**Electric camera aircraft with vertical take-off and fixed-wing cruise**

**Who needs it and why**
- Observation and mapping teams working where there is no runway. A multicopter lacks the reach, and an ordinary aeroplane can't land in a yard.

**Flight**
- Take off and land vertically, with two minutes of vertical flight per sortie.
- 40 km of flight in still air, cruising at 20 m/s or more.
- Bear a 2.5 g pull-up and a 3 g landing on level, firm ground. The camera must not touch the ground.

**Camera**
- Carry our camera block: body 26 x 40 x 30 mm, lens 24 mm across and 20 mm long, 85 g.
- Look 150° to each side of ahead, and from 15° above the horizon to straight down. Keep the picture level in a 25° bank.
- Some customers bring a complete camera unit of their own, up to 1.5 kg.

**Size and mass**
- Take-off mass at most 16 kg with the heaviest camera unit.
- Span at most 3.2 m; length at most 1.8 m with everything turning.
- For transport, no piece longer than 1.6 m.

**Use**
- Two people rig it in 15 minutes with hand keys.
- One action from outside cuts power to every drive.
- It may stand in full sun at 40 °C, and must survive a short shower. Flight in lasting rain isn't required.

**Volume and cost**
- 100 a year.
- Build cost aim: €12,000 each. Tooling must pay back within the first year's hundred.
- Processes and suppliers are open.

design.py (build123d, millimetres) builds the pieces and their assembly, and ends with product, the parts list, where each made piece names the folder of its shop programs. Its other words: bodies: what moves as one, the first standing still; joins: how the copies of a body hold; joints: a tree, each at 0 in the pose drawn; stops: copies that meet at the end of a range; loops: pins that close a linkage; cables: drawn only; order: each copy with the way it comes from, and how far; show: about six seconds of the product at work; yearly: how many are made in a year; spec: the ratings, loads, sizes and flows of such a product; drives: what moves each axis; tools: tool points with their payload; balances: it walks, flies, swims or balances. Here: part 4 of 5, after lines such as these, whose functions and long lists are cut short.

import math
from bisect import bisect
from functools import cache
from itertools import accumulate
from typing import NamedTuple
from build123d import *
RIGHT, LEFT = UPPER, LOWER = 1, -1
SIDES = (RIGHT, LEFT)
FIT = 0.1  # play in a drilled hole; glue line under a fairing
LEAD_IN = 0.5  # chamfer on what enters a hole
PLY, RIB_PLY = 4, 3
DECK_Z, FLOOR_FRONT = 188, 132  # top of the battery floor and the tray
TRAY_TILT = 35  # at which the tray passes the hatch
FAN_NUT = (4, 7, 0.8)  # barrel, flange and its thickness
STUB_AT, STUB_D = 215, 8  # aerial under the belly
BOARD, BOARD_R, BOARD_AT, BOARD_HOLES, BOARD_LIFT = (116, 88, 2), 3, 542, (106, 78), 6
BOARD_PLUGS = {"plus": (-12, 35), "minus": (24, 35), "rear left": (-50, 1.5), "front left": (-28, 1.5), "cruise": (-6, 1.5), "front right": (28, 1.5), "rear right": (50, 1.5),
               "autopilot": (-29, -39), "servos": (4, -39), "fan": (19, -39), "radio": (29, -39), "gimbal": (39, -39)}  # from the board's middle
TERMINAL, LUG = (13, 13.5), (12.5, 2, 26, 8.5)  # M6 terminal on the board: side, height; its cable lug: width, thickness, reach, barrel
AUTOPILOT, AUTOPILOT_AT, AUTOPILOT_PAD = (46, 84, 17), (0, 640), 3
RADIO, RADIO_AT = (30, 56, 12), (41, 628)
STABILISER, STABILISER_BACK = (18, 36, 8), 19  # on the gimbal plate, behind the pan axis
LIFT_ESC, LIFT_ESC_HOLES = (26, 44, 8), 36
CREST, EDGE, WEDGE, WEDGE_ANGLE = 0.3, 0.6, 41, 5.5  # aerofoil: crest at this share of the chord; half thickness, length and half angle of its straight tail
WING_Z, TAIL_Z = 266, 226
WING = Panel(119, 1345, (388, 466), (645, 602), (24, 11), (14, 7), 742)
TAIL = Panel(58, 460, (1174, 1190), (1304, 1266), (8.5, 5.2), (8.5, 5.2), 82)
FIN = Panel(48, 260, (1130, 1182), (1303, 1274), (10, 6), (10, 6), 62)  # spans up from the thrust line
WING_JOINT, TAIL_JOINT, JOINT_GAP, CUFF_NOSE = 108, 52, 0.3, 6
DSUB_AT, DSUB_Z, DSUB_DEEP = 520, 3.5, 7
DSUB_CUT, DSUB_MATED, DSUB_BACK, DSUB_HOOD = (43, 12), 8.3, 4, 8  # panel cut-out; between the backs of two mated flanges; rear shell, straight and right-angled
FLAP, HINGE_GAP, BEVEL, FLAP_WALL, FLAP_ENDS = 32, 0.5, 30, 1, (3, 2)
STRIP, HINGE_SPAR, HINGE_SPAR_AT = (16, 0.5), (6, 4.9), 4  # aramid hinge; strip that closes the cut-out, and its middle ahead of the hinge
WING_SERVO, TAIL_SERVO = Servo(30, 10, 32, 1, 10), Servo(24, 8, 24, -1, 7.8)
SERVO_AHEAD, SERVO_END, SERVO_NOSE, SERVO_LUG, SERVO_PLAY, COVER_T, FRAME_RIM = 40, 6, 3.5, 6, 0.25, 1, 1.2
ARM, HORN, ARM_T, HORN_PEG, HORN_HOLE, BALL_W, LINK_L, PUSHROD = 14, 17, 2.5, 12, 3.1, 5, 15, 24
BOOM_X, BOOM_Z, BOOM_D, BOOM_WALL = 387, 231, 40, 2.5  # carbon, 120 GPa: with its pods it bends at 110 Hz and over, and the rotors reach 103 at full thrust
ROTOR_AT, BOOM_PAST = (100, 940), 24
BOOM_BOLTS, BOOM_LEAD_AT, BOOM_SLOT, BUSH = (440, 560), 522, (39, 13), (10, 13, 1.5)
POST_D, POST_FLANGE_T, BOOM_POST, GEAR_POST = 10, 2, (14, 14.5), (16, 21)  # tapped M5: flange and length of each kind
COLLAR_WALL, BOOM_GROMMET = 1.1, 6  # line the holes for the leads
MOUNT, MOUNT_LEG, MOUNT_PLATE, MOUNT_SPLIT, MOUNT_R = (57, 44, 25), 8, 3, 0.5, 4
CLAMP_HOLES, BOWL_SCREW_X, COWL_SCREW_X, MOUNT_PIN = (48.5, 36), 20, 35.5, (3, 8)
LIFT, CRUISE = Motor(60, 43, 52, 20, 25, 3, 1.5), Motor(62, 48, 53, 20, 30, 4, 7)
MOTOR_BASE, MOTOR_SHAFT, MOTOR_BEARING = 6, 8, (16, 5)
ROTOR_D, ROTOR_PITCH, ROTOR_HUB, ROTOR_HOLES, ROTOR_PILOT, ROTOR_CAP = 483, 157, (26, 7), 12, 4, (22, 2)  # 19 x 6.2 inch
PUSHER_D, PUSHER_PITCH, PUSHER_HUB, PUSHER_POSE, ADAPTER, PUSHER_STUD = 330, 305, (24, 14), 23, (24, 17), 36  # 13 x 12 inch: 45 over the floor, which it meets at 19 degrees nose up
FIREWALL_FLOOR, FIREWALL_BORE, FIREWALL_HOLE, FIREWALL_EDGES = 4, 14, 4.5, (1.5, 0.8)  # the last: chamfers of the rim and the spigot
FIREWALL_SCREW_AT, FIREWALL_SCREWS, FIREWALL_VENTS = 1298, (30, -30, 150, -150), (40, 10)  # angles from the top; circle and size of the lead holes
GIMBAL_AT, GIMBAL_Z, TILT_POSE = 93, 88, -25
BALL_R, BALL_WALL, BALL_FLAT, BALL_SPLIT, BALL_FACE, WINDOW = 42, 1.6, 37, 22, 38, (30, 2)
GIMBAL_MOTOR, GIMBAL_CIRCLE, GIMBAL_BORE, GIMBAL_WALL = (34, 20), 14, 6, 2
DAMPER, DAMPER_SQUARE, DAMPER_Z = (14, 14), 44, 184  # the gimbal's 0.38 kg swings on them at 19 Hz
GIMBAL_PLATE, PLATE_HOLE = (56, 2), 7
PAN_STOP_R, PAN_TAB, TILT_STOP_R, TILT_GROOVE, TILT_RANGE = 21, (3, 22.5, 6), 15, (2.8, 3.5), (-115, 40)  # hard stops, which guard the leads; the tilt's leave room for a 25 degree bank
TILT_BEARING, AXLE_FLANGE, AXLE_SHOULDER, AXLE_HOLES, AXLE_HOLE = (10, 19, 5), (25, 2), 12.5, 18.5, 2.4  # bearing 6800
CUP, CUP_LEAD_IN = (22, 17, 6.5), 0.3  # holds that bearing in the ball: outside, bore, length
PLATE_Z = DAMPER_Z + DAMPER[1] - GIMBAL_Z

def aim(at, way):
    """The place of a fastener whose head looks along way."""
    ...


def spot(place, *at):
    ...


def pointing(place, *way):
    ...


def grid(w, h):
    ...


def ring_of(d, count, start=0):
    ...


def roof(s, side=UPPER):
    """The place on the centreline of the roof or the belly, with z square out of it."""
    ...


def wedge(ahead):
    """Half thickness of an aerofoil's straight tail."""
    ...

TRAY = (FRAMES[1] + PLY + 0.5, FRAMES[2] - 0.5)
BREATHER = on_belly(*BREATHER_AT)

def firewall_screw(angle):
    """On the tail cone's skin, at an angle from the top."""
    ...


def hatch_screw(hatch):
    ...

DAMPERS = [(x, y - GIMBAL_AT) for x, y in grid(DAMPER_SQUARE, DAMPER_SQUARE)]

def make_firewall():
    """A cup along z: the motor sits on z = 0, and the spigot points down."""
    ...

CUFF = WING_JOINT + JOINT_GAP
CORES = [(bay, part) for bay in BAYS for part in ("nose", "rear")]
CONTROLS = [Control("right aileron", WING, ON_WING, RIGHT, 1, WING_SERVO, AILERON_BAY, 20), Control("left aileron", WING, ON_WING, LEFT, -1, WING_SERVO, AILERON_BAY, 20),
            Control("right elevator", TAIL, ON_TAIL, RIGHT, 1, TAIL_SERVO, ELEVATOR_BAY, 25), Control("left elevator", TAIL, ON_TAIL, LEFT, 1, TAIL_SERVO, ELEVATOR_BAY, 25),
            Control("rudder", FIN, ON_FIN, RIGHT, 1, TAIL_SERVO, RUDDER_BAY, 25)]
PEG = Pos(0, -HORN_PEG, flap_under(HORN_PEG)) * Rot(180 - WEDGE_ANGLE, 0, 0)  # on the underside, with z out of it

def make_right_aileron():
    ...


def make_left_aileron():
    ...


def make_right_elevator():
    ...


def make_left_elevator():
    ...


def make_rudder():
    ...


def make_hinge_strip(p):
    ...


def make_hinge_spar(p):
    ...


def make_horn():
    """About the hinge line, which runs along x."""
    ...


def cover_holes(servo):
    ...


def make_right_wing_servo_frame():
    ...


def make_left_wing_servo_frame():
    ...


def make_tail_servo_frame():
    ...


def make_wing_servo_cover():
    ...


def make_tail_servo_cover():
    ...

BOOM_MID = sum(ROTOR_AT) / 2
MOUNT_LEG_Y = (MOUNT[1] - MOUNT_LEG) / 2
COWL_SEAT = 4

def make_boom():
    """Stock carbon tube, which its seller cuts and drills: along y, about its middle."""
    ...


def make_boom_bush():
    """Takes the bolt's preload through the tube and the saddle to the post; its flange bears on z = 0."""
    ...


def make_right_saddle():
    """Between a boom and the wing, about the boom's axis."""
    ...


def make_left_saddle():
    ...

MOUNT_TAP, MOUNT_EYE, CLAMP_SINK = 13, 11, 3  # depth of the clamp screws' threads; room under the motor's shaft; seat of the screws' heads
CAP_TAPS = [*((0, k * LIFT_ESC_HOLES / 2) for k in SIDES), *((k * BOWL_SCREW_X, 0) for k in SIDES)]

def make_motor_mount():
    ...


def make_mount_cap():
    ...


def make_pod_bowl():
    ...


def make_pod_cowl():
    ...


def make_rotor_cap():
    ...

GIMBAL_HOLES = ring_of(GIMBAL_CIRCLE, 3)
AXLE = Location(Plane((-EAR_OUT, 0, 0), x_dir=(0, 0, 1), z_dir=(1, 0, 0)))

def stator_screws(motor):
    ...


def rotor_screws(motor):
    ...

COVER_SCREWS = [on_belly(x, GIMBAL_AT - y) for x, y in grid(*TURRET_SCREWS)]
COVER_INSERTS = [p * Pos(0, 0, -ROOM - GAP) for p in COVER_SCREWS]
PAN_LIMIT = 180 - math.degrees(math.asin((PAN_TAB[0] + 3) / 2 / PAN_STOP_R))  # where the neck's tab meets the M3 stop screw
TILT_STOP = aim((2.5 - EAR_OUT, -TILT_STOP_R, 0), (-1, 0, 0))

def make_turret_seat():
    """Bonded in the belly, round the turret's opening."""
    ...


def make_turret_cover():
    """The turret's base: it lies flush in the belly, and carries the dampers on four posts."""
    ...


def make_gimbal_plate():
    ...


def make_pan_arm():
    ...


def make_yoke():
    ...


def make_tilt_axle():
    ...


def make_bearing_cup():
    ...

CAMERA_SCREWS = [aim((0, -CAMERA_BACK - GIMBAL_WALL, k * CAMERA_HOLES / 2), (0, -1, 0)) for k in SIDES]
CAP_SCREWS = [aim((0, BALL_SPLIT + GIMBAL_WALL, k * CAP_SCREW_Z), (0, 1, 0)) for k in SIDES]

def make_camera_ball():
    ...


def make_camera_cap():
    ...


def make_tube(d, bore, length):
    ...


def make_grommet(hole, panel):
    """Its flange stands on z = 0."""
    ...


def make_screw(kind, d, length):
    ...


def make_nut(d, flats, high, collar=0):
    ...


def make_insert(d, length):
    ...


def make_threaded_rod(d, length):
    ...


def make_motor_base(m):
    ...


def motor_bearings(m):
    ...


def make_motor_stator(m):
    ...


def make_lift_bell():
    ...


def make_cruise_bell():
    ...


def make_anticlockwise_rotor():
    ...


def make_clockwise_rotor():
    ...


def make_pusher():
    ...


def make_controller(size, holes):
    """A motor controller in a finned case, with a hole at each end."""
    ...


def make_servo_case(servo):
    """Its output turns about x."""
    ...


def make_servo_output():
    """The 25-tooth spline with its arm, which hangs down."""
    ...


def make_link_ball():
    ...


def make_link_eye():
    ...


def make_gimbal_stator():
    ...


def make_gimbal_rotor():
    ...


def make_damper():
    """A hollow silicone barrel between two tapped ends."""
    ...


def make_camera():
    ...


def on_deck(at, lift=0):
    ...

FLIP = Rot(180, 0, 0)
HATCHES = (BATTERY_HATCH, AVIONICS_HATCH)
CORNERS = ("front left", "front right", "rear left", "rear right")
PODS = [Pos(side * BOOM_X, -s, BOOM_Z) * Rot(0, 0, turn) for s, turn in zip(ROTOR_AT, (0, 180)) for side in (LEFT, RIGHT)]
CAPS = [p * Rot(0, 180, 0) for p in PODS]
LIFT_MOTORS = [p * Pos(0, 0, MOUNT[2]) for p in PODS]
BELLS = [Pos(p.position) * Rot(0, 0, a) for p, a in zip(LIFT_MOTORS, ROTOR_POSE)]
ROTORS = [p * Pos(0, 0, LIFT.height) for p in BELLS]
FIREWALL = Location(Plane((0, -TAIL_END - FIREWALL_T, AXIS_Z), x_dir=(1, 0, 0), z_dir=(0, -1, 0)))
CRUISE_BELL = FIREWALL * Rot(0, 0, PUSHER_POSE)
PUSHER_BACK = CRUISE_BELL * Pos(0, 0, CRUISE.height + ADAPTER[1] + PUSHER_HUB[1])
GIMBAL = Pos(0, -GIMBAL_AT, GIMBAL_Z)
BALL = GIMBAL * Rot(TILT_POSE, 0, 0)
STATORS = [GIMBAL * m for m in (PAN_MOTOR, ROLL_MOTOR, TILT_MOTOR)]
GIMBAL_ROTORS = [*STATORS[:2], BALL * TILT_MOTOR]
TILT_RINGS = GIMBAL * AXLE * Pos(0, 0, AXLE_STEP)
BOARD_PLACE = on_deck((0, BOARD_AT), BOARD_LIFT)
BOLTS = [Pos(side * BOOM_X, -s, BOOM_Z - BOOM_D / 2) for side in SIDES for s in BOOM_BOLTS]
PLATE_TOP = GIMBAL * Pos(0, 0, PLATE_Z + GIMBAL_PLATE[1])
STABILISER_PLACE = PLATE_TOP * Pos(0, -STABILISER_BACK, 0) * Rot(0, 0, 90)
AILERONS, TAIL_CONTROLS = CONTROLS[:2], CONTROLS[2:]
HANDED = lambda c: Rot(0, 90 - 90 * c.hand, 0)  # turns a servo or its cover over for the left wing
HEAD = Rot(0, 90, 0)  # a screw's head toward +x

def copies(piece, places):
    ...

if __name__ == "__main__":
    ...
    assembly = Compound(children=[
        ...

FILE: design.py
        CONTROLS[0].flap * make_right_aileron(),  # Right aileron-1
        CONTROLS[1].flap * make_left_aileron(),  # Left aileron-1
        CONTROLS[2].flap * make_right_elevator(),  # Right elevator-1
        CONTROLS[3].flap * make_left_elevator(),  # Left elevator-1
        CONTROLS[4].flap * make_rudder(),  # Rudder-1
        *copies(make_hinge_spar(WING), [c.flap * Pos(0, HINGE_SPAR_AT, FIT / 2 - wedge(FLAP)) for c in AILERONS]),  # Wing hinge spar
        *copies(make_hinge_spar(TAIL), [c.flap * Pos(0, HINGE_SPAR_AT, -wedge(FLAP)) for c in TAIL_CONTROLS[:2]]),  # Tail hinge spar
        *copies(make_hinge_spar(FIN), [c.flap * Pos(0, HINGE_SPAR_AT, -wedge(FLAP)) for c in TAIL_CONTROLS[2:]]),  # Fin hinge spar
        *copies(make_hinge_strip(WING), [c.flap * Rot(WEDGE_ANGLE, 0, 0) * Pos(0, 0, 0.02) for c in AILERONS]),  # Aileron hinge
        *copies(make_hinge_strip(TAIL), [c.flap * Rot(WEDGE_ANGLE, 0, 0) * Pos(0, 0, 0.02) for c in TAIL_CONTROLS[:2]]),  # Elevator hinge
        *copies(make_hinge_strip(FIN), [c.flap * Rot(WEDGE_ANGLE, 0, 0) * Pos(0, 0, 0.02) for c in TAIL_CONTROLS[2:]]),  # Rudder hinge
        CONTROLS[0].frame * make_right_wing_servo_frame(),  # Right wing servo frame-1
        CONTROLS[1].frame * make_left_wing_servo_frame(),  # Left wing servo frame-1
        *copies(make_tail_servo_frame(), [c.frame for c in TAIL_CONTROLS]),  # Tail servo frame
        *copies(make_servo_case(WING_SERVO), [c.output * HANDED(c) for c in AILERONS]),  # Wing servo
        *copies(make_servo_case(TAIL_SERVO), [c.output for c in TAIL_CONTROLS]),  # Tail servo
        *copies(make_servo_output(), [c.output * Rot(0, 0, 90 - 90 * c.hand) for c in AILERONS]),  # Wing servo arm
        *copies(make_servo_output(), [c.output for c in TAIL_CONTROLS]),  # Tail servo arm
        *copies(make_wing_servo_cover(), [c.frame * Pos(0, 0, COVER_T / 2) * HANDED(c) for c in AILERONS]),  # Wing servo cover
        *copies(make_tail_servo_cover(), [c.frame * Pos(0, 0, COVER_T / 2) for c in TAIL_CONTROLS]),  # Tail servo cover
        *copies(make_screw("TAPPING", 2.2, 6.5), [c.frame * Pos(c.hand * x, y, 0) * FLIP for c in CONTROLS for x, y in cover_holes(c.servo)]),  # Cover screw
        *copies(make_horn(), [c.horn for c in CONTROLS]),  # Horn
        *copies(make_link_ball(), [p for c in CONTROLS for p in c.links]),  # Link ball
        *copies(make_link_eye(), [p for c in CONTROLS for p in c.links]),  # Link eye
        *copies(make_threaded_rod(2.5, PUSHROD), [aim((c.links[0].position + c.links[1].position) / 2, pointing(c.links[0], 0, 1, 0)) * Pos(0, 0, PUSHROD / 2) for c in CONTROLS]),  # Pushrod
        *copies(make_nut(2.5, 5, 2), [p * Pos(0, LINK_L, 0) * Rot(-90, 0, 0) for c in CONTROLS for p in c.links]),  # Pushrod nut
        *copies(make_screw("ISO4762", 2, 8), [c.links[0] * Pos(BALL_W / 2, 0, 0) * HEAD for c in CONTROLS]),  # Arm screw
        *copies(make_screw("ISO4762", 2, 10), [c.links[1] * Pos(BALL_W / 2, 0, 0) * HEAD for c in CONTROLS]),  # Link screw
        *copies(make_nut(2, 4, 1.6), [c.links[1] * Pos(-BALL_W / 2 - ARM_T, 0, 0) * HEAD * FLIP for c in CONTROLS]),  # Link nut
        *copies(make_boom(), [Pos(side * BOOM_X, -BOOM_MID, BOOM_Z) for side in SIDES]),  # Boom
        *copies(make_boom_bush(), BOLTS),  # Boom bush
        *copies(make_grommet(BOOM_D - 2 * BOOM_WALL, BOOM_GROMMET), [p * Pos(0, BOOM_PAST, 0) * Rot(-90, 0, 0) for p in PODS]),  # Boom grommet
        *copies(make_screw("ISO7380", 5, 60), [p * Pos(0, 0, -BUSH[2]) * FLIP for p in BOLTS]),  # Boom bolt
        Pos(BOOM_X, 0, BOOM_Z) * make_right_saddle(),  # Right saddle-1
        Pos(-BOOM_X, 0, BOOM_Z) * make_left_saddle(),  # Left saddle-1
        *copies(make_motor_mount(), PODS),  # Motor mount
        *copies(make_tube(MOUNT_PIN[0], 0, MOUNT_PIN[1]), [p * Pos(0, -MOUNT_LEG_Y, MOUNT[2] - MOUNT_PIN[1]) for p in PODS]),  # Mount pin
        *copies(make_mount_cap(), CAPS),  # Mount cap
        *copies(make_screw("ISO4762", 3, 30), [p * Pos(x, y, MOUNT[2] - CLAMP_SINK) for p in CAPS for x, y in grid(*CLAMP_HOLES)]),  # Clamp screw
        *copies(make_controller(LIFT_ESC, LIFT_ESC_HOLES), [p * Pos(0, 0, MOUNT[2]) for p in CAPS]),  # Lift controller
        *copies(make_screw("ISO4762", 3, 8), [p * Pos(x, y, MOUNT[2] + 4) for p in CAPS for x, y in CAP_TAPS[:2]]),  # Lift controller screw
        *copies(make_pod_bowl(), PODS),  # Pod bowl
        *copies(make_screw("ISO4762", 3, 8), [p * Pos(x, y, MOUNT[2] + 3) for p in CAPS for x, y in CAP_TAPS[2:]]),  # Bowl screw
        *copies(make_pod_cowl(), PODS),  # Pod cowl
        *copies(make_screw("TAPPING", 2.9, 13), [p * Pos(k * COWL_SCREW_X, 0, COWL_SEAT) for p in PODS for k in SIDES]),  # Cowl screw
        *copies(make_motor_base(LIFT), LIFT_MOTORS),  # Lift motor base
        *copies(make_motor_stator(LIFT), LIFT_MOTORS),  # Lift motor stator
        *copies(make_tube(MOTOR_BEARING[0], MOTOR_SHAFT + 0.05, MOTOR_BEARING[1]), [p * Pos(0, 0, z) for p in LIFT_MOTORS for z in motor_bearings(LIFT)]),  # Lift motor bearing
        *copies(make_lift_bell(), BELLS),  # Lift motor bell
        *copies(make_screw("ISO7380", 3, 8), [p * Pos(x, y, -MOUNT_PLATE) * FLIP for p in LIFT_MOTORS for x, y in ring_of(LIFT.circle, 4, 45)]),  # Lift motor screw
        *copies(make_clockwise_rotor(), [ROTORS[0], ROTORS[3]]),  # Clockwise rotor
        *copies(make_anticlockwise_rotor(), ROTORS[1:3]),  # Anticlockwise rotor
        *copies(make_rotor_cap(), [p * Pos(0, 0, ROTOR_HUB[1]) for p in ROTORS]),  # Rotor cap
        *copies(make_screw("ISO4762", 3, 14), [p * Pos(0, k * ROTOR_HOLES / 2, ROTOR_HUB[1] + ROTOR_CAP[1]) for p in ROTORS for k in SIDES]),  # Rotor screw
        FIREWALL * make_firewall(),  # Firewall-1
        FIREWALL * Pos(0, -FIREWALL_VENTS[0] / 2, -FIREWALL_FLOOR) * FLIP * make_grommet(FIREWALL_VENTS[1], FIREWALL_FLOOR),  # Firewall grommet-1
        *copies(make_screw("ISO7380", 3, 10), map(firewall_screw, FIREWALL_SCREWS)),  # Firewall screw
        FIREWALL * make_motor_base(CRUISE),  # Cruise motor base-1
        FIREWALL * make_motor_stator(CRUISE),  # Cruise motor stator-1
        *copies(make_tube(MOTOR_BEARING[0], MOTOR_SHAFT + 0.05, MOTOR_BEARING[1]), [FIREWALL * Pos(0, 0, z) for z in motor_bearings(CRUISE)]),  # Cruise motor bearing
        CRUISE_BELL * make_cruise_bell(),  # Cruise motor bell-1
        *copies(make_screw("ISO4762", 4, 10), [FIREWALL * Pos(x, y, -FIREWALL_FLOOR) * FLIP for x, y in ring_of(CRUISE.circle, 4, 45)]),  # Cruise motor screw
        PUSHER_BACK * FLIP * make_pusher(),  # Pusher-1
        PUSHER_BACK * make_tube(16, 8.4, 1.6),  # Pusher washer-1
        PUSHER_BACK * Pos(0, 0, 1.6) * make_nut(8, 13, 6.8, 2.4),  # Pusher nut-1
        make_turret_seat(),  # Turret seat-1
        make_turret_cover(),  # Turret cover-1
        *copies(make_insert(3, 6), COVER_INSERTS),  # Turret insert
        *copies(make_screw("ISO7380", 3, 8), COVER_SCREWS),  # Turret screw
        *copies(make_damper(), [Pos(x, y, DAMPER_Z) for x, y in DAMPERS]),  # Damper
        *copies(make_screw("ISO7380", 3, 8), [Pos(x, y, DAMPER_Z - 4) * FLIP for x, y in DAMPERS]),  # Lower damper screw
        *copies(make_screw("ISO7380", 3, 6), [Pos(x, y, DAMPER_Z + DAMPER[1] + GIMBAL_PLATE[1]) for x, y in DAMPERS]),  # Upper damper screw
        GIMBAL * Pos(0, 0, PLATE_Z) * make_gimbal_plate(),  # Gimbal plate-1
        PLATE_TOP * make_grommet(PLATE_HOLE, GIMBAL_PLATE[1]),  # Gimbal grommet-1
        PLATE_TOP * Pos(0, PAN_STOP_R, 0) * make_screw("ISO7380", 3, 25),  # Pan stop-1
        PLATE_TOP * Pos(0, PAN_STOP_R, -GIMBAL_PLATE[1]) * FLIP * make_nut(3, 5.5, 2.4, 1.6),  # Pan stop nut-1
        GIMBAL * TILT_STOP * make_screw("TAPPING", 2.2, 9.5),  # Tilt stop-1
        *copies(make_gimbal_stator(), STATORS),  # Gimbal stator
        *copies(make_gimbal_rotor(), GIMBAL_ROTORS),  # Gimbal rotor
        *copies(make_screw("ISO4762", 2.5, 6), [p for m in STATORS for p in stator_screws(m)]),  # Stator screw
        *copies(make_screw("ISO4762", 2.5, 6), [p for m in GIMBAL_ROTORS for p in rotor_screws(m)]),  # Gimbal rotor screw
        GIMBAL * make_pan_arm(),  # Pan arm-1
        GIMBAL * make_yoke(),  # Yoke-1
        GIMBAL * AXLE * make_tilt_axle(),  # Tilt axle-1
        *copies(make_screw("TAPPING", 2.2, 6.5), [GIMBAL * AXLE * Pos(k * AXLE_HOLES / 2, 0, 0) * FLIP for k in SIDES]),  # Axle screw
        TILT_RINGS * make_tube(12.9, TILT_BEARING[0], TILT_BEARING[2]),  # Tilt bearing inner ring-1
        TILT_RINGS * make_tube(TILT_BEARING[1], 13, TILT_BEARING[2]),  # Tilt bearing outer ring-1
        TILT_RINGS * Pos(0, 0, CUP[2]) * FLIP * make_bearing_cup(),  # Bearing cup-1
        BALL * make_camera_ball(),  # Camera ball-1
        BALL * make_camera(),  # Camera-1
        *copies(make_screw("ISO4762", 2.5, 6), [BALL * p for p in CAMERA_SCREWS]),  # Camera screw
        BALL * make_camera_cap(),  # Camera cap-1
        BALL * aim((0, BALL_FACE - WINDOW[1], 0), (0, 1, 0)) * make_tube(WINDOW[0], 0, WINDOW[1]),  # Window-1
        *copies(make_screw("TAPPING", 2.2, 6.5), [BALL * p for p in CAP_SCREWS]),  # Cap screw
    ])


# ---------------------------------------------------------------- the product

def n(piece, *numbers):
    """Names of copies."""
    return [f"{piece}-{k}" for k in numbers or (1,)]


def one(piece, number=1):
    return f"{piece}-{number}"


def nth(piece, k, each):
    """The k-th set, from 0, of so many copies."""
    return n(piece, *range(k * each + 1, (k + 1) * each + 1))


def made(material, finish, *names, **more):
    return {name: {"folder": name.lower().replace(" ", "_"), "material": material, "finish": finish, **more} for name in names}


def stock(size, *names, finish="stainless steel"):
    return {name: {"bought": size, "finish": finish} for name in names}


def unit(what, material, finish, grams, threads=()):
    return {"bought": what, "material": material, "finish": finish, "grams": grams, **({"threads": list(threads)} if threads else {})}


def thread(d, a, b, male=False, pitch=None):
    return {"male": male, "d": d, "pitch": pitch or {2: 0.4, 2.5: 0.45, 3: 0.5, 4: 0.7, 5: 0.8, 6: 1, 8: 1.25}[d], "from": list(a), "to": list(b)}


def base_threads(m):
    return [thread(m.thread, (x, y, 0), (x, y, MOTOR_BASE)) for x, y in ring_of(m.circle, 4, 45)]


def sided(*names):
    return [f"{side} {name}" for name in names for side in ("Right", "Left")]


PAINT, NYLON, SILVER, CARBON = "#1b1c19 paint", "#2a2a2a plastic", "#c9cbcc paint", "#161616 plastic"
LIFT_NAME, CRUISE_NAME = "brushless outrunner motor 5220, 340 KV, 60 A, propeller pilot 4", "brushless outrunner motor 5320, 420 KV, 65 A, shaft M8"
WING_SERVO_NAME, TAIL_SERVO_NAME = "digital wing servo 30 x 10 x 35, 7.4 V, 1.0 N m, steel gears, with arm", "digital wing servo 24 x 8 x 27, 7.4 V, 0.55 N m, steel gears, with arm"
GIMBAL_NAME, LINK_NAME = "hollow-shaft gimbal motor 2808 with magnetic encoder, 12 V, 0.12 N m", "ball link M2.5, ball 4.8, bore 2"
ARMING_NAME, CONNECTOR_NAME = (f"two-pole panel socket with keyed {plug}, anti-spark, 10 mm contacts, screw terminals, 180 A, 300 A for 10 s" for plug in ("loop plug", "cable plug"))
RIB_LETTERS = "ABC"
WING_CORES = [[f"{hand} {bay} {part} core" for bay, part in CORES] for hand in ("Right", "Left")]
ARM_THREAD = [thread(2, (ARM_T / 2, 0, -ARM), (-ARM_T / 2, 0, -ARM))]

PIECES = {
    **made("ASA", PAINT, "Upper shell", "Lower shell", "Upper cone", "Lower cone", "Battery hatch", "Avionics hatch", *sided("upper wing skin", "lower wing skin", "upper tail skin", "lower tail skin", "fin skin"),
           "Wing servo cover", "Tail servo cover"),
    **made("ABS", PAINT, *sided("aileron", "elevator"), "Rudder"),
    **made("plywood", "plywood", "Front frame", "Main frame", "Rear frame", "Cone frame", "Tail frame", "Nose former", "Bay former", "Gear former", "Longeron", "Cone longeron", "Nose hoop", "Battery floor", "Spar web", "Sleeve plug",
           "Wing rib", *(f"Tail rib {k}" for k in RIB_LETTERS), *(f"Fin rib {k}" for k in RIB_LETTERS[:2])),
    **made("spruce", PAINT, "Wing hinge spar", "Tail hinge spar", "Fin hinge spar"),
    **made("fabric", "#1b1c19 fabric", "Aileron hinge", "Elevator hinge", "Rudder hinge"),  # aramid tape
    **made("PA12", PAINT, *sided("wing fairing", "root rib", "wing tip", "tail fairing", "saddle"), "Tail root rib", "Tail tip", "Fin root", "Fin tip", "Ventral fin", "Gear pad", "Service panel", "Satellite seat", "Turret cover", "Pod bowl", "Pod cowl"),
    **made("PA12", NYLON, "Battery hatch tongue", "Avionics hatch tongue", "Battery hatch lug", "Avionics hatch lug", "Joint ring", "Tail ring", "Battery stop", "Tray bracket", "Gear block", "Boom rib",
           *sided("wing servo frame"), "Tail servo frame", "Battery hatch seat", "Avionics hatch seat", "Turret seat", "Socket backing", "Tail nose strip", "Fin nose strip"),
    **made("PA12", "white plastic", "Horn"),
    **made("PA12", SILVER, "Pan arm", "Yoke", "Camera cap"),
    **made("PA12", "#33342f paint", "Camera ball"),
    **made("aluminium 6061-T6", "black anodised", "Tray", "Boom bush", "Motor mount", "Mount cap", "Rotor cap", "Gimbal plate"),
    **made("aluminium 6061-T6", "aluminium", "Firewall", "Tilt axle", "Bearing cup", "Wing pin"),
    **{name: {**made("aluminium 6061-T6", "aluminium", name)[name], "threads": [thread(5, (0, 0, 0), (0, 0, size[1]))]} for name, size in (("Boom post", BOOM_POST), ("Gear post", GEAR_POST))},
    **made("aluminium 7075-T6", "black anodised", "Undercarriage"),
    **made("rubber EPDM", "black rubber", "Sole", "Tail shoe", "Battery pad"),
    **made("foam", "dark grey foam", "Autopilot pad", "Battery buffer", "Joiner buffer"),
    **made("foam", "#efe9d6 foam", *WING_CORES[0], *WING_CORES[1]),  # rigid PMI sandwich foam of 32 kg/m3, for 130 C
    **made("FR4", "green", "Power board"),
    **stock("INSERT M3x6", "Tray insert", "Tail lock insert", "Socket insert", "Turret insert", finish="brass"), **stock("INSERT M4x8", "Hatch insert", "Wing lock insert", finish="brass"),
    **stock("ISO7380 M3x6", "Upper damper screw"), **stock("ISO7380 M3x8", "Tail lock screw", "Lift motor screw", "Lower damper screw", "Tray screw", "Turret screw", "Arming socket screw"),
    **stock("ISO7380 M3x10", "Firewall screw"), **stock("ISO7380 M3x12", "Battery socket screw"), **stock("ISO7380 M6x10", "Terminal screw"), **stock("ISO7380 M3x25", "Pan stop"),
    **stock("ISO7380 M3x16", "Board screw", "Fan screw"), **stock("ISO7380 M4x12", "Wing lock screw"), **stock("ISO7380 M5x20", "Leg screw"), **stock("ISO7380 M5x60", "Boom bolt"),
    **stock("ISO4762 M2.5x6", "Stator screw", "Gimbal rotor screw", "Camera screw"), **stock("ISO4762 M3x8", "Lift controller screw", "Bowl screw"),
    **stock("ISO4762 M3x12", "Cruise controller screw"), **stock("ISO4762 M3x14", "Rotor screw"), **stock("ISO4762 M3x30", "Clamp screw"), **stock("ISO4762 M4x10", "Cruise motor screw"),
    **stock("TAPPING 2.2x6.5", "Cover screw", "Axle screw", "Cap screw", "Connector screw"), **stock("TAPPING 2.2x9.5", "Tilt stop"), **stock("TAPPING 2.9x13", "Cowl screw"),
    **stock("ISO10511 M3", "Board nut", "Cruise controller nut", "Pan stop nut"), **stock("ISO7040 M8", "Pusher nut"), **stock("ISO7089 M8", "Pusher washer"),
    **stock("ISO4762 M2x8", "Arm screw"), **stock("ISO4762 M2x10", "Link screw"), **stock("ISO4032 M2", "Link nut"), **stock("ROD M2.5x24", "Pushrod"),
    **stock("ISO4032 M2.5", "Pushrod nut"),
    **stock("ISO2338 3x8", "Mount pin"), **stock("BEARING 6800", "Tilt bearing inner ring", "Tilt bearing outer ring", finish="steel"),
    "Thumb screw": unit("knurled thumb screw M4 x 10, low, head 16 x 3.5, with locking patch", "aluminium", "black anodised", 2.2, [thread(4, (0, 0, 0), (0, 0, -10), True)]),
    "Board spacer": unit("nylon spacer 6 x 3.2 x 6", "PA6", "white plastic", 0.14),
    "Firewall grommet": unit("push-in cable grommet for a 10 mm hole, 4 mm panel", "rubber", "black rubber", 0.2),
    "Gimbal grommet": unit("push-in cable grommet for a 7 mm hole, 2 mm panel", "rubber", "black rubber", 0.1),
    "Boom grommet": unit("push-in cable grommet for a 35 mm bore", "rubber", "black rubber", 0.9),
    "Joiner": unit("roll-wrapped carbon tube 22 x 18 x 780", "carbon fibre", CARBON, 152),
    "Boom": unit("roll-wrapped carbon tube 40 x 35 x 888, cut and drilled", "carbon fibre", CARBON, 402),
    "Centre sleeve": unit("carbon sleeve tube 24 x 22.1 x 215", "carbon fibre", CARBON, 23),
    "Wing sleeve": unit("filament-wound carbon tube 26 x 22.1 x 289, fibres at 45 degrees", "carbon fibre", CARBON, 66),
    "Spar cap": unit("pultruded carbon strip 8 x 1.5 x 1205", "carbon fibre", CARBON, 22.5),
    "Tail rod": unit("pultruded carbon rod 6 x 600", "carbon fibre", CARBON, 26),
    "Fin spar": unit("carbon tube 8 x 6 x 290", "carbon fibre", CARBON, 10),
    "Battery": unit("lithium polymer battery pack 6S, 22.2 V, 25 Ah, 15 C, with protection board, thermistor and balance lead", "lithium polymer", "#2b3f66 plastic", 2900),
    "Strap": unit("hook-and-loop battery strap 25 x 400", "fabric", "#c0281e fabric", 8),
    "Autopilot": unit("autopilot with inertial sensors and barometer, 5 V 3 W, 14 outputs", "aluminium", "#d2691e plastic", 75),
    "Data radio": unit("data and video radio, 12 V 6 W, cooled through its base", "aluminium", "black anodised", 42),
    "Receiver": unit("command receiver, 5 V 0.5 W", "ABS", "black plastic", 8),
    "Airspeed sensor": unit("differential pressure airspeed sensor, 5 V", "ABS", "grey plastic", 6),
    "Gimbal controller": unit("three-axis gimbal controller with encoder inputs, 12 V 1.5 A", "ABS", "black plastic", 12),
    "Satellite receiver": unit("satellite receiver with compass, 5 V, 50 x 13", "ABS", "black plastic", 33),
    "Rangefinder": unit("laser rangefinder 22 x 30, 5 V", "ABS", "black plastic", 14),
    "Breather": unit("vent plug for a 5 mm hole", "PA6", "#c8c8c8 plastic", 0.3),
    "Pitot probe": unit("pitot-static probe, L-shaped, 5 mm", "aluminium", "aluminium", 5),
    "Aerial": unit("whip aerial with bulkhead thread M6 x 0.75", "rubber", "black rubber", 12, [thread(6, (0, 0, 0), (0, 0, -10), True, 0.75)]),
    "Aerial nut": unit("panel nut M6 x 0.75", "brass", "brass", 0.5, [thread(6, (0, 0, 0), (0, 0, 2), False, 0.75)]),
    "Belly aerial": unit("stub aerial 14 x 20", "ABS", "black plastic", 6),
    "Key switch": unit("key switch M12 x 1 with two flats, 24 V 1 A", "zinc", "chrome", 14, [thread(12, (0, 0, 0), (0, 0, -12), True, 1)]),
    "Key switch nut": unit("panel nut M12 x 1", "brass", "brass", 1.7, [thread(12, (0, 0, 0), (0, 0, 2.5), False, 1)]),
    "Arming socket": unit(ARMING_NAME, "PA6", "black plastic", 32), "Arming plug": unit(ARMING_NAME, "PA6", "#c0281e plastic", 36),
    "Battery socket": unit(CONNECTOR_NAME, "PA6", "black plastic", 32), "Battery plug": unit(CONNECTOR_NAME, "PA6", "black plastic", 30),
    "Main fuse": unit("in-line holder with MIDI fuse 200 A, 32 V", "PA6", "black plastic", 38),
    "Main terminal": unit("brass power terminal M6 for circuit boards, 13 x 13, 16 pins, 250 A", "brass", "tin", 16, [thread(6, (0, 0, TERMINAL[1]), (0, 0, TERMINAL[1] - 11))]),
    "Cable lug": unit("tubular cable lug 16 mm2, M6", "copper", "tin", 7),
    "Fan": unit("axial fan 40 x 40 x 10, 12 V 1.5 W", "PBT-GF30", "black plastic", 15),
    "Fan nut": unit("flanged insert nut M3 for plywood, knurled barrel 4", "brass", "brass", 0.4, [thread(3, (0, 0, LEAD_IN - PLY), (0, 0, FAN_NUT[2]))]),
    "Battery hatch gasket": unit("self-adhesive closed-cell EPDM foam tape, 2 thick", "foam", "black foam", 2), "Avionics hatch gasket": unit("self-adhesive closed-cell EPDM foam tape, 2 thick", "foam", "black foam", 1.5),
    "Inlet mesh": unit("self-adhesive water-repellent vent mesh 74 x 34", "fabric", "black fabric", 0.3), "Outlet mesh": unit("self-adhesive water-repellent vent mesh 46 x 34", "fabric", "black fabric", 0.2),
    "Wing socket": unit("D-sub socket 9W4, four high-conductivity 70 A contacts, floating mounts", "steel", "zinc steel", 14), "Wing plug": unit("D-sub plug 9W4, four high-conductivity 70 A contacts", "steel", "zinc steel", 13),
    "Boom socket": unit("D-sub socket 9W4, four right-angled high-conductivity 70 A contacts, floating mounts", "steel", "zinc steel", 16), "Boom plug": unit("D-sub plug 9W4, four high-conductivity 70 A contacts", "steel", "zinc steel", 13),
    "Lift controller": unit("brushless speed controller 6S 60 A, active braking", "aluminium", "black anodised", 36),
    "Cruise controller": unit("brushless speed controller 6S 80 A, active braking", "aluminium", "black anodised", 75),
    "Lift motor base": unit(LIFT_NAME, "aluminium 7075", "black anodised", 33, base_threads(LIFT)), "Lift motor stator": unit(LIFT_NAME, "copper on silicon steel", "copper", 144),
    "Lift motor bearing": unit(LIFT_NAME, "steel", "steel", 4),
    "Lift motor bell": unit(LIFT_NAME, "aluminium and steel", "black anodised", 102, [thread(3, (0, k * ROTOR_HOLES / 2, LIFT.height), (0, k * ROTOR_HOLES / 2, LIFT.height - 6.5)) for k in SIDES]),
    "Cruise motor base": unit(CRUISE_NAME, "aluminium 7075", "aluminium", 38, base_threads(CRUISE)), "Cruise motor stator": unit(CRUISE_NAME, "copper on silicon steel", "copper", 160),
    "Cruise motor bearing": unit(CRUISE_NAME, "steel", "steel", 4),
    "Cruise motor bell": unit(CRUISE_NAME, "aluminium and steel", "black anodised", 144, [thread(8, (0, 0, CRUISE.height + ADAPTER[1] + PUSHER_STUD), (0, 0, CRUISE.height + ADAPTER[1] + 10), True)]),
    "Clockwise rotor": unit("carbon propeller 19 x 6.2, clockwise", "carbon fibre", CARBON, 40), "Anticlockwise rotor": unit("carbon propeller 19 x 6.2, anticlockwise", "carbon fibre", CARBON, 40),
    "Pusher": unit("pusher propeller 13 x 12", "PA6-GF30", "#77787a plastic", 31),
    "Wing servo": unit(WING_SERVO_NAME, "aluminium", "#8a1c1c paint", 26), "Wing servo arm": unit(WING_SERVO_NAME, "aluminium", "aluminium", 2, ARM_THREAD),
    "Tail servo": unit(TAIL_SERVO_NAME, "aluminium", "#8a1c1c paint", 9), "Tail servo arm": unit(TAIL_SERVO_NAME, "aluminium", "aluminium", 1.5, ARM_THREAD),
    "Link ball": unit(LINK_NAME, "brass", "brass", 0.35), "Link eye": unit(LINK_NAME, "PA6", "black plastic", 0.3, [thread(2.5, (0, LINK_L, 0), (0, 6.5, 0))]),
    "Damper": unit("hollow silicone gimbal damper 14 x 14 M3, two tapped holes, 1.4 N/mm", "silicone", "black rubber", 2.5, [thread(3, (0, 0, z), (0, 0, z + k * 4.5)) for z, k in ((0, 1), (DAMPER[1], -1))]),
    "Gimbal stator": unit(GIMBAL_NAME, "aluminium", "aluminium", 30, [thread(2.5, (x, y, 0), (x, y, 5)) for x, y in GIMBAL_HOLES]),
    "Gimbal rotor": unit(GIMBAL_NAME, "aluminium and steel", "aluminium", 22, [thread(2.5, (x, y, GIMBAL_MOTOR[1]), (x, y, GIMBAL_MOTOR[1] - 5)) for x, y in GIMBAL_HOLES]),
    "Camera": unit("zoom camera block with inertial sensor, 12 V 3 W", "aluminium", "black anodised", 85, [thread(2.5, spot(p, 0, 0, -GIMBAL_WALL), spot(p, 0, 0, -7)) for p in CAMERA_SCREWS]),
    "Window": unit("coated glass window 30 x 2", "glass", "clear", 3.5),
}


def glue(first, *others):
    return [[first, other, "glue"] for other in others]


def put(copies, way=None, travel=40, **more):
    return {"put": [copies] if isinstance(copies, str) else copies, **({"from": [round(v, 5) for v in way], "travel": travel} if way else {}), **more}


def group(name, *moves):
    return {"group": name, "steps": list(moves)}


UP, DOWN, FORE, AFT = (0, 0, 1), (0, 0, -1), (0, 1, 0), (0, -1, 0)
FLAPS = [one(c.name.capitalize()) for c in CONTROLS]
HINGES = [*n("Aileron hinge", 1, 2), *n("Elevator hinge", 1, 2), one("Rudder hinge")]
HINGE_SPARS = [*n("Wing hinge spar", 1, 2), *n("Tail hinge spar", 1, 2), one("Fin hinge spar")]
SERVO_FRAMES = [*map(one, sided("wing servo frame")), *n("Tail servo frame", 1, 2, 3)]
SERVOS, ARMS, COVERS = ([*n("Wing " + part, 1, 2), *n("Tail " + part, 1, 2, 3)] for part in ("servo", "servo arm", "servo cover"))
TOP_SKINS = [*map(one, sided("upper wing skin", "upper tail skin")), one("Left fin skin")]
UNDER_SKINS = [*map(one, sided("lower wing skin", "lower tail skin")), one("Right fin skin")]
PANEL_RIBS = [*([one("Wing rib", k), one("Boom rib", k)] for k in (1, 2)), *([one(f"Tail rib {r}", k) for r in RIB_LETTERS] for k in (1, 2)), [one("Fin rib A"), one("Fin rib B")]]
FILLINGS = [*(list(map(one, names)) for names in WING_CORES), *([one("Tail nose strip", k)] for k in (1, 2)), [one("Fin nose strip")]]
ROOTS = [*map(one, sided("root rib")), *n("Tail root rib", 1, 2), one("Fin root")]
TIPS = [*map(one, sided("wing tip")), *n("Tail tip", 1, 2), one("Fin tip")]
PROPELLERS = [one("Clockwise rotor"), *n("Anticlockwise rotor", 1, 2), one("Clockwise rotor", 2)]
BAY_FRAMES, CONE_FRAMES = [one(f"{k} frame") for k in ("Front", "Main", "Rear")], [one("Cone frame"), one("Tail frame")]
FLOOR_FORMERS = [one(f"{k} former") for k in ("Nose", "Bay", "Gear")]

JOINS = [
    *(j for s in ("Upper shell-1", "Lower shell-1") for j in glue(s, *BAY_FRAMES, *n("Longeron", 1, 2), "Nose hoop-1", "Joint ring-1")),
    *(j for s in ("Upper cone-1", "Lower cone-1") for j in glue(s, *CONE_FRAMES, *n("Cone longeron", 1, 2), "Joint ring-1", "Tail ring-1")),
    *(j for k in (1, 2) for j in glue(one("Longeron", k), *BAY_FRAMES) + glue(one("Cone longeron", k), *CONE_FRAMES)),

    *glue("Lower shell-1", *FLOOR_FORMERS, "Battery floor-1", "Gear block-1", "Gear pad-1", "Rangefinder-1", "Breather-1", "Belly aerial-1", "Turret seat-1"),
    *glue("Gear block-1", *nth("Gear post", 0, 4)), *(j for name in ("Battery hatch", "Avionics hatch") for j in glue(one(name + " seat"), "Upper shell-1", one(name + " gasket"))),
    *glue("Battery floor-1", *FLOOR_FORMERS, "Front frame-1", *n("Battery stop", 1, 2), *n("Battery pad", 1, 2)), *glue("Battery stop-2", "Battery buffer-1"),
    *glue("Gear former-1", "Gear block-1"), *glue("Front frame-1", "Gear block-1", "Battery hatch lug-1", "Socket backing-1"),
    *glue("Main frame-1", *n("Tray bracket", 1, 2), "Centre sleeve-1"), *glue("Rear frame-1", *n("Tray bracket", 3, 4), "Avionics hatch lug-1", *nth("Fan nut", 0, 4)),
    *glue("Tray-1", "Autopilot pad-1"),
    *glue("Upper shell-1", *map(one, sided("wing fairing")), "Centre sleeve-1", "Service panel-1", "Satellite seat-1", "Pitot probe-1", "Inlet mesh-1"),
    *glue("Centre sleeve-1", *map(one, sided("wing fairing"))), *(["Power board-1", terminal, "solder"] for terminal in n("Main terminal", 1, 2)),
    *glue("Battery hatch-1", "Battery hatch tongue-1"), *glue("Avionics hatch-1", "Avionics hatch tongue-1"),
    *glue("Upper cone-1", *map(one, sided("tail fairing")), "Fin root-1", "Outlet mesh-1"), *glue("Tail rod-1", *map(one, sided("tail fairing")), "Tail frame-1"),
    *glue("Fin spar-1", "Fin root-1", "Ventral fin-1", "Tail frame-1", *PANEL_RIBS[4]), *glue("Ventral fin-1", "Lower cone-1", "Tail shoe-1"),
    *glue("Undercarriage-1", *n("Sole", 1, 2)), *glue("Camera cap-1", "Window-1"), *glue("Camera ball-1", "Bearing cup-1"),
    ["Bearing cup-1", "Tilt bearing outer ring-1", "press"],  # this ring turns under the load, and is pressed in on the bench
    *glue("Tilt axle-1", "Tilt bearing inner ring-1"),  # this one stands still: a medium-strength retaining compound, with its activator, keeps it from creeping
    *glue("Firewall-1", "Firewall grommet-1"), *glue("Gimbal plate-1", "Gimbal grommet-1"), *([one("Boom", 1 + k % 2), one("Boom grommet", k), "glue"] for k in range(1, 5)),
    *glue("Battery-1", "Main fuse-1"), *glue("Gimbal plate-1", "Gimbal controller-1"), *glue("Satellite seat-1", "Satellite receiver-1"),  # mounting tape, which peels off
    *glue("Tray-1", "Data radio-1", "Receiver-1", "Airspeed sensor-1"), *glue("Autopilot pad-1", "Autopilot-1"),  # likewise; the radio's tape conducts heat
    *([frame, servo, "glue"] for frame, servo in zip(SERVO_FRAMES, SERVOS)),  # a bead of silicone takes up the play, and peels off
    ["Arming socket-1", "Arming plug-1", "press"], ["Battery socket-1", "Battery plug-1", "press"],  # sprung contacts grip them, and a hand pulls them
    *(j for k in range(5) for s in (TOP_SKINS[k], UNDER_SKINS[k]) for j in glue(s, *PANEL_RIBS[k], *FILLINGS[k], HINGE_SPARS[k], ROOTS[k], TIPS[k])),
    *(j for k in range(5) for j in glue(UNDER_SKINS[k], TOP_SKINS[k], SERVO_FRAMES[k]) + glue(HINGES[k], TOP_SKINS[k], FLAPS[k]) + glue(FLAPS[k], one("Horn", k + 1))),
    *(j for k in (0, 1) for j in glue(one("Spar web", k + 1), *PANEL_RIBS[k], *nth("Spar cap", k, 2)) + glue(UNDER_SKINS[k], one("Spar cap", 2 * k + 1)) + glue(TOP_SKINS[k], one("Spar cap", 2 * k + 2))
      + glue(one("Wing sleeve", k + 1), PANEL_RIBS[k][-1], ROOTS[k], one("Sleeve plug", k + 1)) + glue(PANEL_RIBS[k][-1], *nth("Boom post", k, 2)) + glue(ROOTS[k], one("Wing pin", k + 1))
      + glue(one("Sleeve plug", k + 1), one("Joiner buffer", k + 1)) + glue(one("Boom", k + 1), *nth("Boom bush", k, 2), one(sided("saddle")[k]))),
    *([one("Motor mount", k), one("Mount pin", k), "press"] for k in range(1, 5)),
    *([one(part, k), one("Boom", 1 + k % 2), "clamp"] for k in range(1, 5) for part in ("Motor mount", "Mount cap")),
    *([a, b, "press"] for a, b in (*((one("Tray bracket", k), one("Tray insert", k)) for k in range(1, 5)), *(("Turret seat-1", one("Turret insert", k)) for k in range(1, 5)),
                                  ("Battery hatch lug-1", "Hatch insert-1"), ("Avionics hatch lug-1", "Hatch insert-2"), *zip(["Socket backing-1"] * 2 + ["Service panel-1"] * 2, nth("Socket insert", 0, 4)),
                                  *zip(ROOTS[:4], [*n("Wing lock insert", 1, 2), *n("Tail lock insert", 1, 2)]))),  # knurled, and melted in with a hot tip
    *([strap, "Battery-1", "tie"] for strap in n("Strap", 1, 2)),  # drawn tight through a buckle, and closed by hook and loop
]

BODIES = {
    "frame": ["Lower shell-1"],
    **{f"{corner} rotor": [one("Lift motor bell", k + 1), PROPELLERS[k], one("Rotor cap", k + 1), *nth("Rotor screw", k, 2)] for k, corner in enumerate(CORNERS)},
    "pusher": ["Cruise motor bell-1", "Pusher-1", "Pusher washer-1", "Pusher nut-1"],
    **{c.name: [FLAPS[k], one("Horn", k + 1), one("Link ball", 2 * k + 2), one("Link screw", k + 1), one("Link nut", k + 1)] for k, c in enumerate(CONTROLS)},
    **{f"{c.name} arm": [ARMS[k], one("Link ball", 2 * k + 1), one("Arm screw", k + 1)] for k, c in enumerate(CONTROLS)},
    **{f"{c.name} rod": [one("Pushrod", k + 1), *nth("Pushrod nut", k, 2), *nth("Link eye", k, 2)] for k, c in enumerate(CONTROLS)},
    "pan arm": ["Gimbal rotor-1", "Pan arm-1", "Gimbal stator-2", *nth("Gimbal rotor screw", 0, 3), *nth("Stator screw", 1, 3)],
    "yoke": ["Gimbal rotor-2", "Yoke-1", "Gimbal stator-3", *nth("Gimbal rotor screw", 1, 3), *nth("Stator screw", 2, 3), "Tilt axle-1", *n("Axle screw", 1, 2), "Tilt stop-1", "Tilt bearing inner ring-1"],
    "camera": ["Gimbal rotor-3", "Camera ball-1", *nth("Gimbal rotor screw", 2, 3), "Bearing cup-1", "Tilt bearing outer ring-1", "Camera-1", *n("Camera screw", 1, 2), "Camera cap-1", "Window-1", *n("Cap screw", 1, 2)],
}


def hinge(name, on, moves, place, axis, **more):
    return {"name": name, "type": "hinge", "on": on, "moves": moves, "at": list(place.position), "axis": list(pointing(place, *axis)), **more}


JOINTS = [
    *(hinge(f"{corner} rotor", "frame", f"{corner} rotor", p, UP) for corner, p in zip(CORNERS, LIFT_MOTORS)),
    hinge("pusher", "frame", "pusher", FIREWALL, UP),
    *(j for k, c in enumerate(CONTROLS) for j in (hinge(c.name, "frame", c.name, c.horn, (1, 0, 0), range=[-c.throw, c.throw], flexes=HINGES[k]),
                                                  hinge(f"{c.name} servo", "frame", f"{c.name} arm", c.output, (1, 0, 0)),
                                                  hinge(f"{c.name} link", f"{c.name} arm", f"{c.name} rod", c.links[0], (1, 0, 0)))),  # a ball link that works in one plane
    hinge("pan", "frame", "pan arm", STATORS[0], DOWN, range=[-PAN_LIMIT, PAN_LIMIT]),
    hinge("roll", "pan arm", "yoke", STATORS[1], UP, range=[-30, 30]),
    hinge("tilt", "yoke", "camera", GIMBAL, (1, 0, 0), range=[end - TILT_POSE for end in TILT_RANGE]),
]
STOPS = [*({"joint": "pan", "at": k * PAN_LIMIT, "between": ["Pan arm-1", "Pan stop-1"]} for k in SIDES), *({"joint": "tilt", "at": end - TILT_POSE, "between": ["Camera ball-1", "Tilt stop-1"]} for end in TILT_RANGE)]

DRIVES = [
    *({"joint": f"{corner} rotor", "by": [one("Lift motor base", k + 1), one("Lift motor bell", k + 1)], "rated": 1.2, "peak": 1.5, "speed": 6200 * 6} for k, corner in enumerate(CORNERS)),
    {"joint": "pusher", "by": ["Cruise motor base-1", "Cruise motor bell-1"], "rated": 0.8, "peak": 1.3, "speed": 8000 * 6},
    *({"joint": c.name, "by": [SERVOS[k], ARMS[k]], "rated": round(stall / 3 * HORN / ARM, 2), "peak": round(stall * HORN / ARM, 2), "speed": round(400 * ARM / HORN)}
      for k, (c, stall) in enumerate(zip(CONTROLS, (1, 1, 0.55, 0.55, 0.55)))),
    *({"joint": joint, "by": [one("Gimbal stator", k), one("Gimbal rotor", k)], "rated": 0.07, "peak": 0.12, "speed": 120} for k, joint in enumerate(("pan", "roll", "tilt"), 1)),
]


def fit_controls(k):
    """Hinges a control surface, and fits its servo and pushrod."""
    c = CONTROLS[k]
    out, head = pointing(c.frame, *DOWN), pointing(c.horn, c.hand, 0, 0)
    link = f"{c.name} pushrod"
    return [put(HINGES[k], pointing(c.base, *UP), 10), put(FLAPS[k], pointing(c.base, *DOWN), 20), put(one("Horn", k + 1), pointing(c.horn * PEG, *UP), 10),
            put([SERVOS[k], ARMS[k]], out, 20), put(COVERS[k], out, 20), put(nth("Cover screw", k, 4), out, 10),
            group(link, put(one("Pushrod", k + 1)), *(put([one(part, 2 * k + e + 1) for part in parts], pointing(c.links[e], *AFT), 12) for parts in (["Pushrod nut"], ["Link eye", "Link ball"]) for e in (0, 1))),
            put("@" + link, head, 8), put([one("Arm screw", k + 1), one("Link screw", k + 1)], head, 12), put(one("Link nut", k + 1), -head, 6)]


def fit_pod(k):
    """A lift drive on the end of its boom."""
    mount = f"{CORNERS[k]} mount"
    motor = [one(f"Lift motor {part}", k + 1) for part in ("base", "stator", "bell")] + nth("Lift motor bearing", k, 2)
    return [put(one("Boom grommet", k + 1), pointing(PODS[k], *FORE), 10),
            group(mount, put(one("Motor mount", k + 1)), put(one("Mount pin", k + 1), UP, 10), put(motor, UP, 10), put(nth("Lift motor screw", k, 4), DOWN, 30)), put("@" + mount, UP, 30),
            put(one("Mount cap", k + 1), DOWN, 30), put(nth("Clamp screw", k, 4), DOWN), put(one("Lift controller", k + 1), DOWN, 10), put(nth("Lift controller screw", k, 2), DOWN, 15),
            put(one("Pod bowl", k + 1), DOWN, 45), put(nth("Bowl screw", k, 2), DOWN, 25), put(one("Pod cowl", k + 1), UP, 75), put(nth("Cowl screw", k, 2), UP)]


def build_wing(k):
    name, out = ("right", "left")[k], Vector(SIDES[k], 0, 0)
    return group(f"{name} wing", put(UNDER_SKINS[k]), put(one("Spar cap", 2 * k + 1), UP), put(one("Spar web", k + 1), UP),
                 group(f"{name} boom rib", put(PANEL_RIBS[k][-1]), put(nth("Boom post", k, 2), UP, 35), put(one("Boom socket", k + 1), DOWN, 25), put(nth("Connector screw", k + 4, 2), DOWN, 25)),
                 put(f"@{name} boom rib", UP), put(PANEL_RIBS[k][0], UP),
                 put(one("Wing sleeve", k + 1), -out, 350), group(f"{name} plug", put(one("Sleeve plug", k + 1)), put(one("Joiner buffer", k + 1), -out, 5)), put(f"@{name} plug", out, 12),
                 put(FILLINGS[k], UP), put(one("Spar cap", 2 * k + 2), UP, 10), put([HINGE_SPARS[k], SERVO_FRAMES[k]], UP, 10), put(TOP_SKINS[k], UP),
                 group(f"{name} root", put(ROOTS[k]), put(one("Wing lock insert", k + 1), UP, 25), put(one("Wing pin", k + 1), -out, 20), put(one("Wing plug", k + 1), -out, 10), put(nth("Connector screw", k + 2, 2), -out, 20)),
                 put(f"@{name} root", -out), put(TIPS[k], out, 15), *fit_controls(k),
                 group(f"{name} boom", put(one("Boom", k + 1)), put(nth("Boom bush", k, 2), DOWN, 50), put(one(sided("saddle")[k]), UP, 20), put(one("Boom plug", k + 1), UP, 10),
                       put(nth("Connector screw", k + 6, 2), UP, 15), *fit_pod(1 - k), *fit_pod(3 - k)),
                 put(f"@{name} boom", DOWN, 90), put(nth("Boom bolt", k, 2), DOWN, 65))


def build_tail(k):
    c = CONTROLS[k]
    top, out = pointing(c.base, *UP), pointing(c.base, c.side, 0, 0)
    root = [group(f"{c.name} root", put(ROOTS[k]), put(one("Tail lock insert", k - 1), UP, 15)), put(f"@{c.name} root", -out, 15)] if c.panel is TAIL else []
    return group(f"{c.name} panel", put(UNDER_SKINS[k]), put(PANEL_RIBS[k], top, 15), put(FILLINGS[k], top, 15), put([HINGE_SPARS[k], SERVO_FRAMES[k]], top, 10), put(TOP_SKINS[k], top, 20), *root, put(TIPS[k], out, 15), *fit_controls(k))


def build_turret():
    """The whole turret is built and balanced on the bench, and comes off the belly by four screws."""
    camera = group("camera", put("Camera ball-1"), put(["Gimbal stator-3", "Gimbal rotor-3"], EAST, 25), put(nth("Gimbal rotor screw", 2, 3), WEST, 12),
                   group("tilt bearing", put("Bearing cup-1"), put(["Tilt bearing inner ring-1", "Tilt bearing outer ring-1"], WEST, 10)), put("@tilt bearing", WEST, 10),
                   put("Camera-1", pointing(BALL, *FORE), 55), put(n("Camera screw", 1, 2), pointing(BALL, *AFT), 20),
                   put("Camera cap-1", pointing(BALL, *FORE), 20), put(n("Cap screw", 1, 2), pointing(BALL, *FORE), 15), put("Window-1", pointing(BALL, *FORE), 10))
    return group("turret", put("Gimbal plate-1"), put(["Gimbal grommet-1", "Pan stop-1"], UP, 30), put("Pan stop nut-1", DOWN, 30), put(["Gimbal stator-1", "Gimbal rotor-1"], DOWN, 10), put(nth("Stator screw", 0, 3), UP, 10),
                 put(nth("Damper", 0, 4), DOWN, 10), put(nth("Upper damper screw", 0, 4), UP, 15), put("Gimbal controller-1", UP, 10), put("Turret cover-1", DOWN, 30), put(nth("Lower damper screw", 0, 4), DOWN, 35),
                 put("Pan arm-1", DOWN, 45), put(nth("Gimbal rotor screw", 0, 3), DOWN, 55), put(["Gimbal stator-2", "Gimbal rotor-2"], FORE, 20), put(nth("Stator screw", 1, 3), AFT, 15),
                 put("Yoke-1", FORE, 10), put(nth("Gimbal rotor screw", 1, 3), FORE, 15), camera, put("@camera", FORE, 70), put(nth("Stator screw", 2, 3), EAST, 15),
                 put("Tilt axle-1", WEST, 20), put([*n("Axle screw", 1, 2), "Tilt stop-1"], WEST, 12))


def close_hatch(k):
    name, hatch = ("Battery hatch", "Avionics hatch")[k], HATCHES[k]
    back = pointing(roof(hatch[0]), 0, -12, 0)
    return [put(one(name + " gasket"), UP, 60), group(name, put(one(name)), put(one(name + " tongue"), DOWN, 50)),
            put("@" + name, path=[[round(v, 2) for v in back], [0, 0, 60]], turn={"at": list(roof(hatch[0]).position), "axis": [1, 0, 0], "angle": -10}), put(one("Thumb screw", k + 1), pointing(hatch_screw(hatch), *UP), 15)]


EAST, WEST = (1, 0, 0), (-1, 0, 0)
ORDER = [
    put("Lower shell-1"), put("Joint ring-1", UP, 70), put("Lower cone-1", DOWN, 70), put(FLOOR_FORMERS, UP, 80), put("Rangefinder-1", UP, 85), put("Belly aerial-1", pointing(roof(STUB_AT, LOWER), *UP), 15),
    put("Breather-1", pointing(BREATHER, *UP), 15), put("Gear block-1", UP, 85), put(nth("Gear post", 0, 4), UP, 85),
    group("turret seat", put("Turret seat-1"), *(put(one("Turret insert", k), pointing(p, *UP), 10) for k, p in enumerate(COVER_SCREWS, 1))), put("@turret seat", UP, 65), put("Nose hoop-1", UP, 15),
    group("floor", put("Battery floor-1"), put([*n("Battery stop", 1, 2), *n("Battery pad", 1, 2)], UP, 10), put("Battery buffer-1", FORE, 6)), put("@floor", UP),
    group("frames", put("Longeron-1"), put(BAY_FRAMES, WEST, 20), put("Longeron-2", WEST, 20), put(n("Tray bracket", 1, 2), AFT, 10), put(n("Tray bracket", 3, 4), FORE, 10), put(nth("Tray insert", 0, 4), UP, 10)),
    put("@frames", UP, 85), group("socket backing", put("Socket backing-1"), put(n("Socket insert", 1, 2), FORE, 10)), put("@socket backing", AFT, 10),
    put("Battery socket-1", FORE, 45), put(n("Battery socket screw", 1, 2), FORE, 15), put(nth("Fan nut", 0, 4), AFT, 10), put("Fan-1", FORE, 10), put(nth("Fan screw", 0, 4), FORE, 20),
    group("cone frames", put("Cone longeron-1"), put(CONE_FRAMES, WEST, 20), put("Cone longeron-2", WEST, 20)), put("@cone frames", UP, 45), put("Tail ring-1", UP),
    put(["Battery hatch lug-1", "Avionics hatch lug-1"], FORE, 10), *(put(one("Hatch insert", k + 1), pointing(hatch_screw(h), *UP), 12) for k, h in enumerate(HATCHES)),
    group("roof", put("Upper shell-1"), put(["Inlet mesh-1", "Battery hatch seat-1", "Avionics hatch seat-1"], DOWN, 110)), put("@roof", UP, 115), group("cone roof", put("Upper cone-1"), put("Outlet mesh-1", DOWN, 60)), put("@cone roof", UP, 75), put("Pitot probe-1", UP, 20),
    group("avionics", put("Tray-1"), put("Cruise controller-1", DOWN, 10), put(n("Cruise controller screw", 1, 2), DOWN, 20), put(n("Cruise controller nut", 1, 2), UP, 10), put(nth("Board spacer", 0, 4), UP, 10),
          put("Power board-1", UP, 10), put(n("Main terminal", 1, 2), UP, 10), put(nth("Board screw", 0, 4), UP, 20), put(nth("Board nut", 0, 4), DOWN, 10), put(["Autopilot pad-1", "Data radio-1", "Receiver-1", "Airspeed sensor-1"], UP, 10), put("Autopilot-1", UP, 10)),
    put("@avionics", pointing(Rot(TRAY_TILT, 0, 0), *FORE), 220, turn={"at": [0, -TRAY[1], DECK_Z], "axis": [1, 0, 0], "angle": TRAY_TILT}), put(nth("Tray screw", 0, 4), UP, 130),
    put(n("Cable lug", 1, 2), path=[[0, -12, 0], [0, 0, 120]]), put(n("Terminal screw", 1, 2), UP, 110),
    group("service panel", put("Service panel-1"), put(n("Socket insert", 3, 4), UP, 10), put(["Key switch-1", "Aerial-1"], UP, 25), put(["Key switch nut-1", "Aerial nut-1"], DOWN, 25)), put("@service panel", UP, 25),
    put("Arming socket-1", UP, 35), put(n("Arming socket screw", 1, 2), UP, 12),
    put("Satellite seat-1", UP, 15), put("Satellite receiver-1", UP, 10),
    *(move for k, way in enumerate((EAST, WEST)) for move in (put([one(sided("wing fairing")[k]), one(sided("tail fairing")[k])], way), put(one("Wing socket", k + 1), way, 15), put(nth("Connector screw", k, 2), way, 20))),
    put("Centre sleeve-1", EAST, 220), put("Tail rod-1", EAST, 360), put("Ventral fin-1", DOWN, 15), put("Tail shoe-1", DOWN, 10), put("Fin root-1", UP, 15), put("Fin spar-1", UP, 170),
    build_tail(4), put("@rudder panel", UP, 140),
    put("Gear pad-1", DOWN, 15), put("Undercarriage-1", DOWN, 10), put(nth("Leg screw", 0, 4), DOWN, 30), put(n("Sole", 1, 2), DOWN, 10),
    group("cruise drive", put("Firewall-1"), put("Firewall grommet-1", FORE, 25), put([*(one(f"Cruise motor {part}") for part in ("base", "stator", "bell")), *n("Cruise motor bearing", 1, 2)], AFT, 10), put(nth("Cruise motor screw", 0, 4), FORE, 30)),
    put("@cruise drive", AFT, 25), *(put(one("Firewall screw", k), pointing(firewall_screw(a), *UP), 12) for k, a in enumerate(FIREWALL_SCREWS, 1)),
    build_turret(), put("@turret", DOWN, 65), *(put(one("Turret screw", k), pointing(p, *UP), 12) for k, p in enumerate(COVER_SCREWS, 1)),
    build_tail(2), put("@right elevator panel", EAST, 270), build_tail(3), put("@left elevator panel", WEST, 270), put(n("Tail lock screw", 1, 2), UP, 15),
    put("Joiner-1", EAST, 510), build_wing(0), put("@right wing", EAST, 305), build_wing(1), put("@left wing", WEST, 305), put(n("Wing lock screw", 1, 2), UP, 25),
    put(n("Strap", 1, 2), in_place="threaded"),  # through the floor, while its windows are free; they lie open until the battery is in
    group("battery", put("Battery-1"), put("Main fuse-1", UP, 10)), put("@battery", UP, 135), put("Battery plug-1", path=[[0, 45, 0], [0, 0, 70]]), *close_hatch(0), *close_hatch(1),
    put(PROPELLERS, UP, 15), put(nth("Rotor cap", 0, 4), UP, 10), put(nth("Rotor screw", 0, 8), UP, 20), put("Pusher-1", AFT), put("Pusher washer-1", AFT, 25), put("Pusher nut-1", AFT, 25),
    put("Arming plug-1", UP, 20),
]


def lead(d, colour, *corners):
    """A cable that runs straight from corner to corner and rounds each. A body's name holds for the corners after it."""
    body, points = "frame", []
    for corner in corners:
        if isinstance(corner, str):
            body = corner
        else:
            points.append((body, Vector(corner)))
    ways = [(b - a).normalized() for (_, a), (_, b) in zip(points, points[1:])]
    through = [(*points[0], ways[0])]
    for (body, at), a, b in zip(points[1:], ways, ways[1:]):
        reach = BEND * d * math.tan(math.radians(a.get_angle(b)) / 2)
        for point, way in ((at - a * reach, a), (at + b * reach, b)):
            if (point - through[-1][1]).length > 0.5:
                through.append((body, point, way))
    through.append((*points[-1], ways[-1]))
    return {"d": d, "finish": colour, "through": [[body, [round(v, 2) for v in at], [round(v, 4) for v in way]] for body, at, way in through]}


def cores(d, *corners):
    """A lead of three loose cores: plus, minus and signal, or a small motor's phases."""
    shifts = [Vector([d * (k == j) - d / 3 for j in range(3)]) for k in range(3)]
    return [lead(d, colour, *(c if isinstance(c, str) else Vector(c) + shift for c in corners)) for colour, shift in zip((RED, BLACK, ORANGE), shifts)]


def motor_cores(d, *corners):
    """A gimbal motor's phases, and its encoder's twisted cores beside them."""
    return [*cores(d, *corners), lead(ENCODER, GREY, *(c if isinstance(c, str) else Vector(c) + Vector(1, 1, 1) * (d / 6 + ENCODER / 2) for c in corners))]


def rising(at, z):
    """From a terminal straight up or down to a height."""
    return [tuple(at), (at[0], at[1], z)]


def falling(at, z):
    return rising(at, z)[::-1]


def on_board(plug, x=0, y=0):
    return tuple(spot(BOARD_PLACE, BOARD_PLUGS[plug][0] + x, BOARD_PLUGS[plug][1] + y, BOARD[2]))


def socket(unit_at, size, count, k, x=0, lift=0):
    """The floor of a cased unit's k-th socket from the front."""
    return tuple(spot(on_deck(unit_at, lift), x, (size[1] - 4) / count * ((count - 1) / 2 - k), size[2] - 4))


def pilot(k, x):
    return socket(AUTOPILOT_AT, AUTOPILOT, 8, k, x, AUTOPILOT_PAD)


def radio(k, x=0):
    return socket(RADIO_AT, RADIO, 3, k, x)


def stabiliser(k, x):
    return tuple(spot(STABILISER_PLACE, x, (STABILISER[1] - 4) / 2 * (0.5 - k), STABILISER[2] - 4))


BEND = 3.2  # diameters
RED, BLACK, BLUE, ORANGE, GREY = "#b3261e rubber", "black rubber", "#27408b rubber", "#d9822b rubber", "#8d8f91 plastic"
MAIN, FEED, PHASE, LIFT_PHASE, CORE, FINE_CORE = 8, 4.2, 3.4, 2.4, 1.1, 0.6  # silicone-covered: 6, 12, 14, 16, 24 and 30 AWG
LOOM, SIGNAL, FINE, ENCODER, COAX, HOSE = 2.6, 2, 1.5, 0.8, 2.5, 3  # the first four have several cores
PLUG_Z, SOCKET_BACK, PLUG_BACK = WING_Z + DSUB_Z, WING_JOINT - DSUB_DEEP - DSUB_BACK, CUFF + 1 + DSUB_BACK
POLES = ((1, RED), (-1, BLACK))
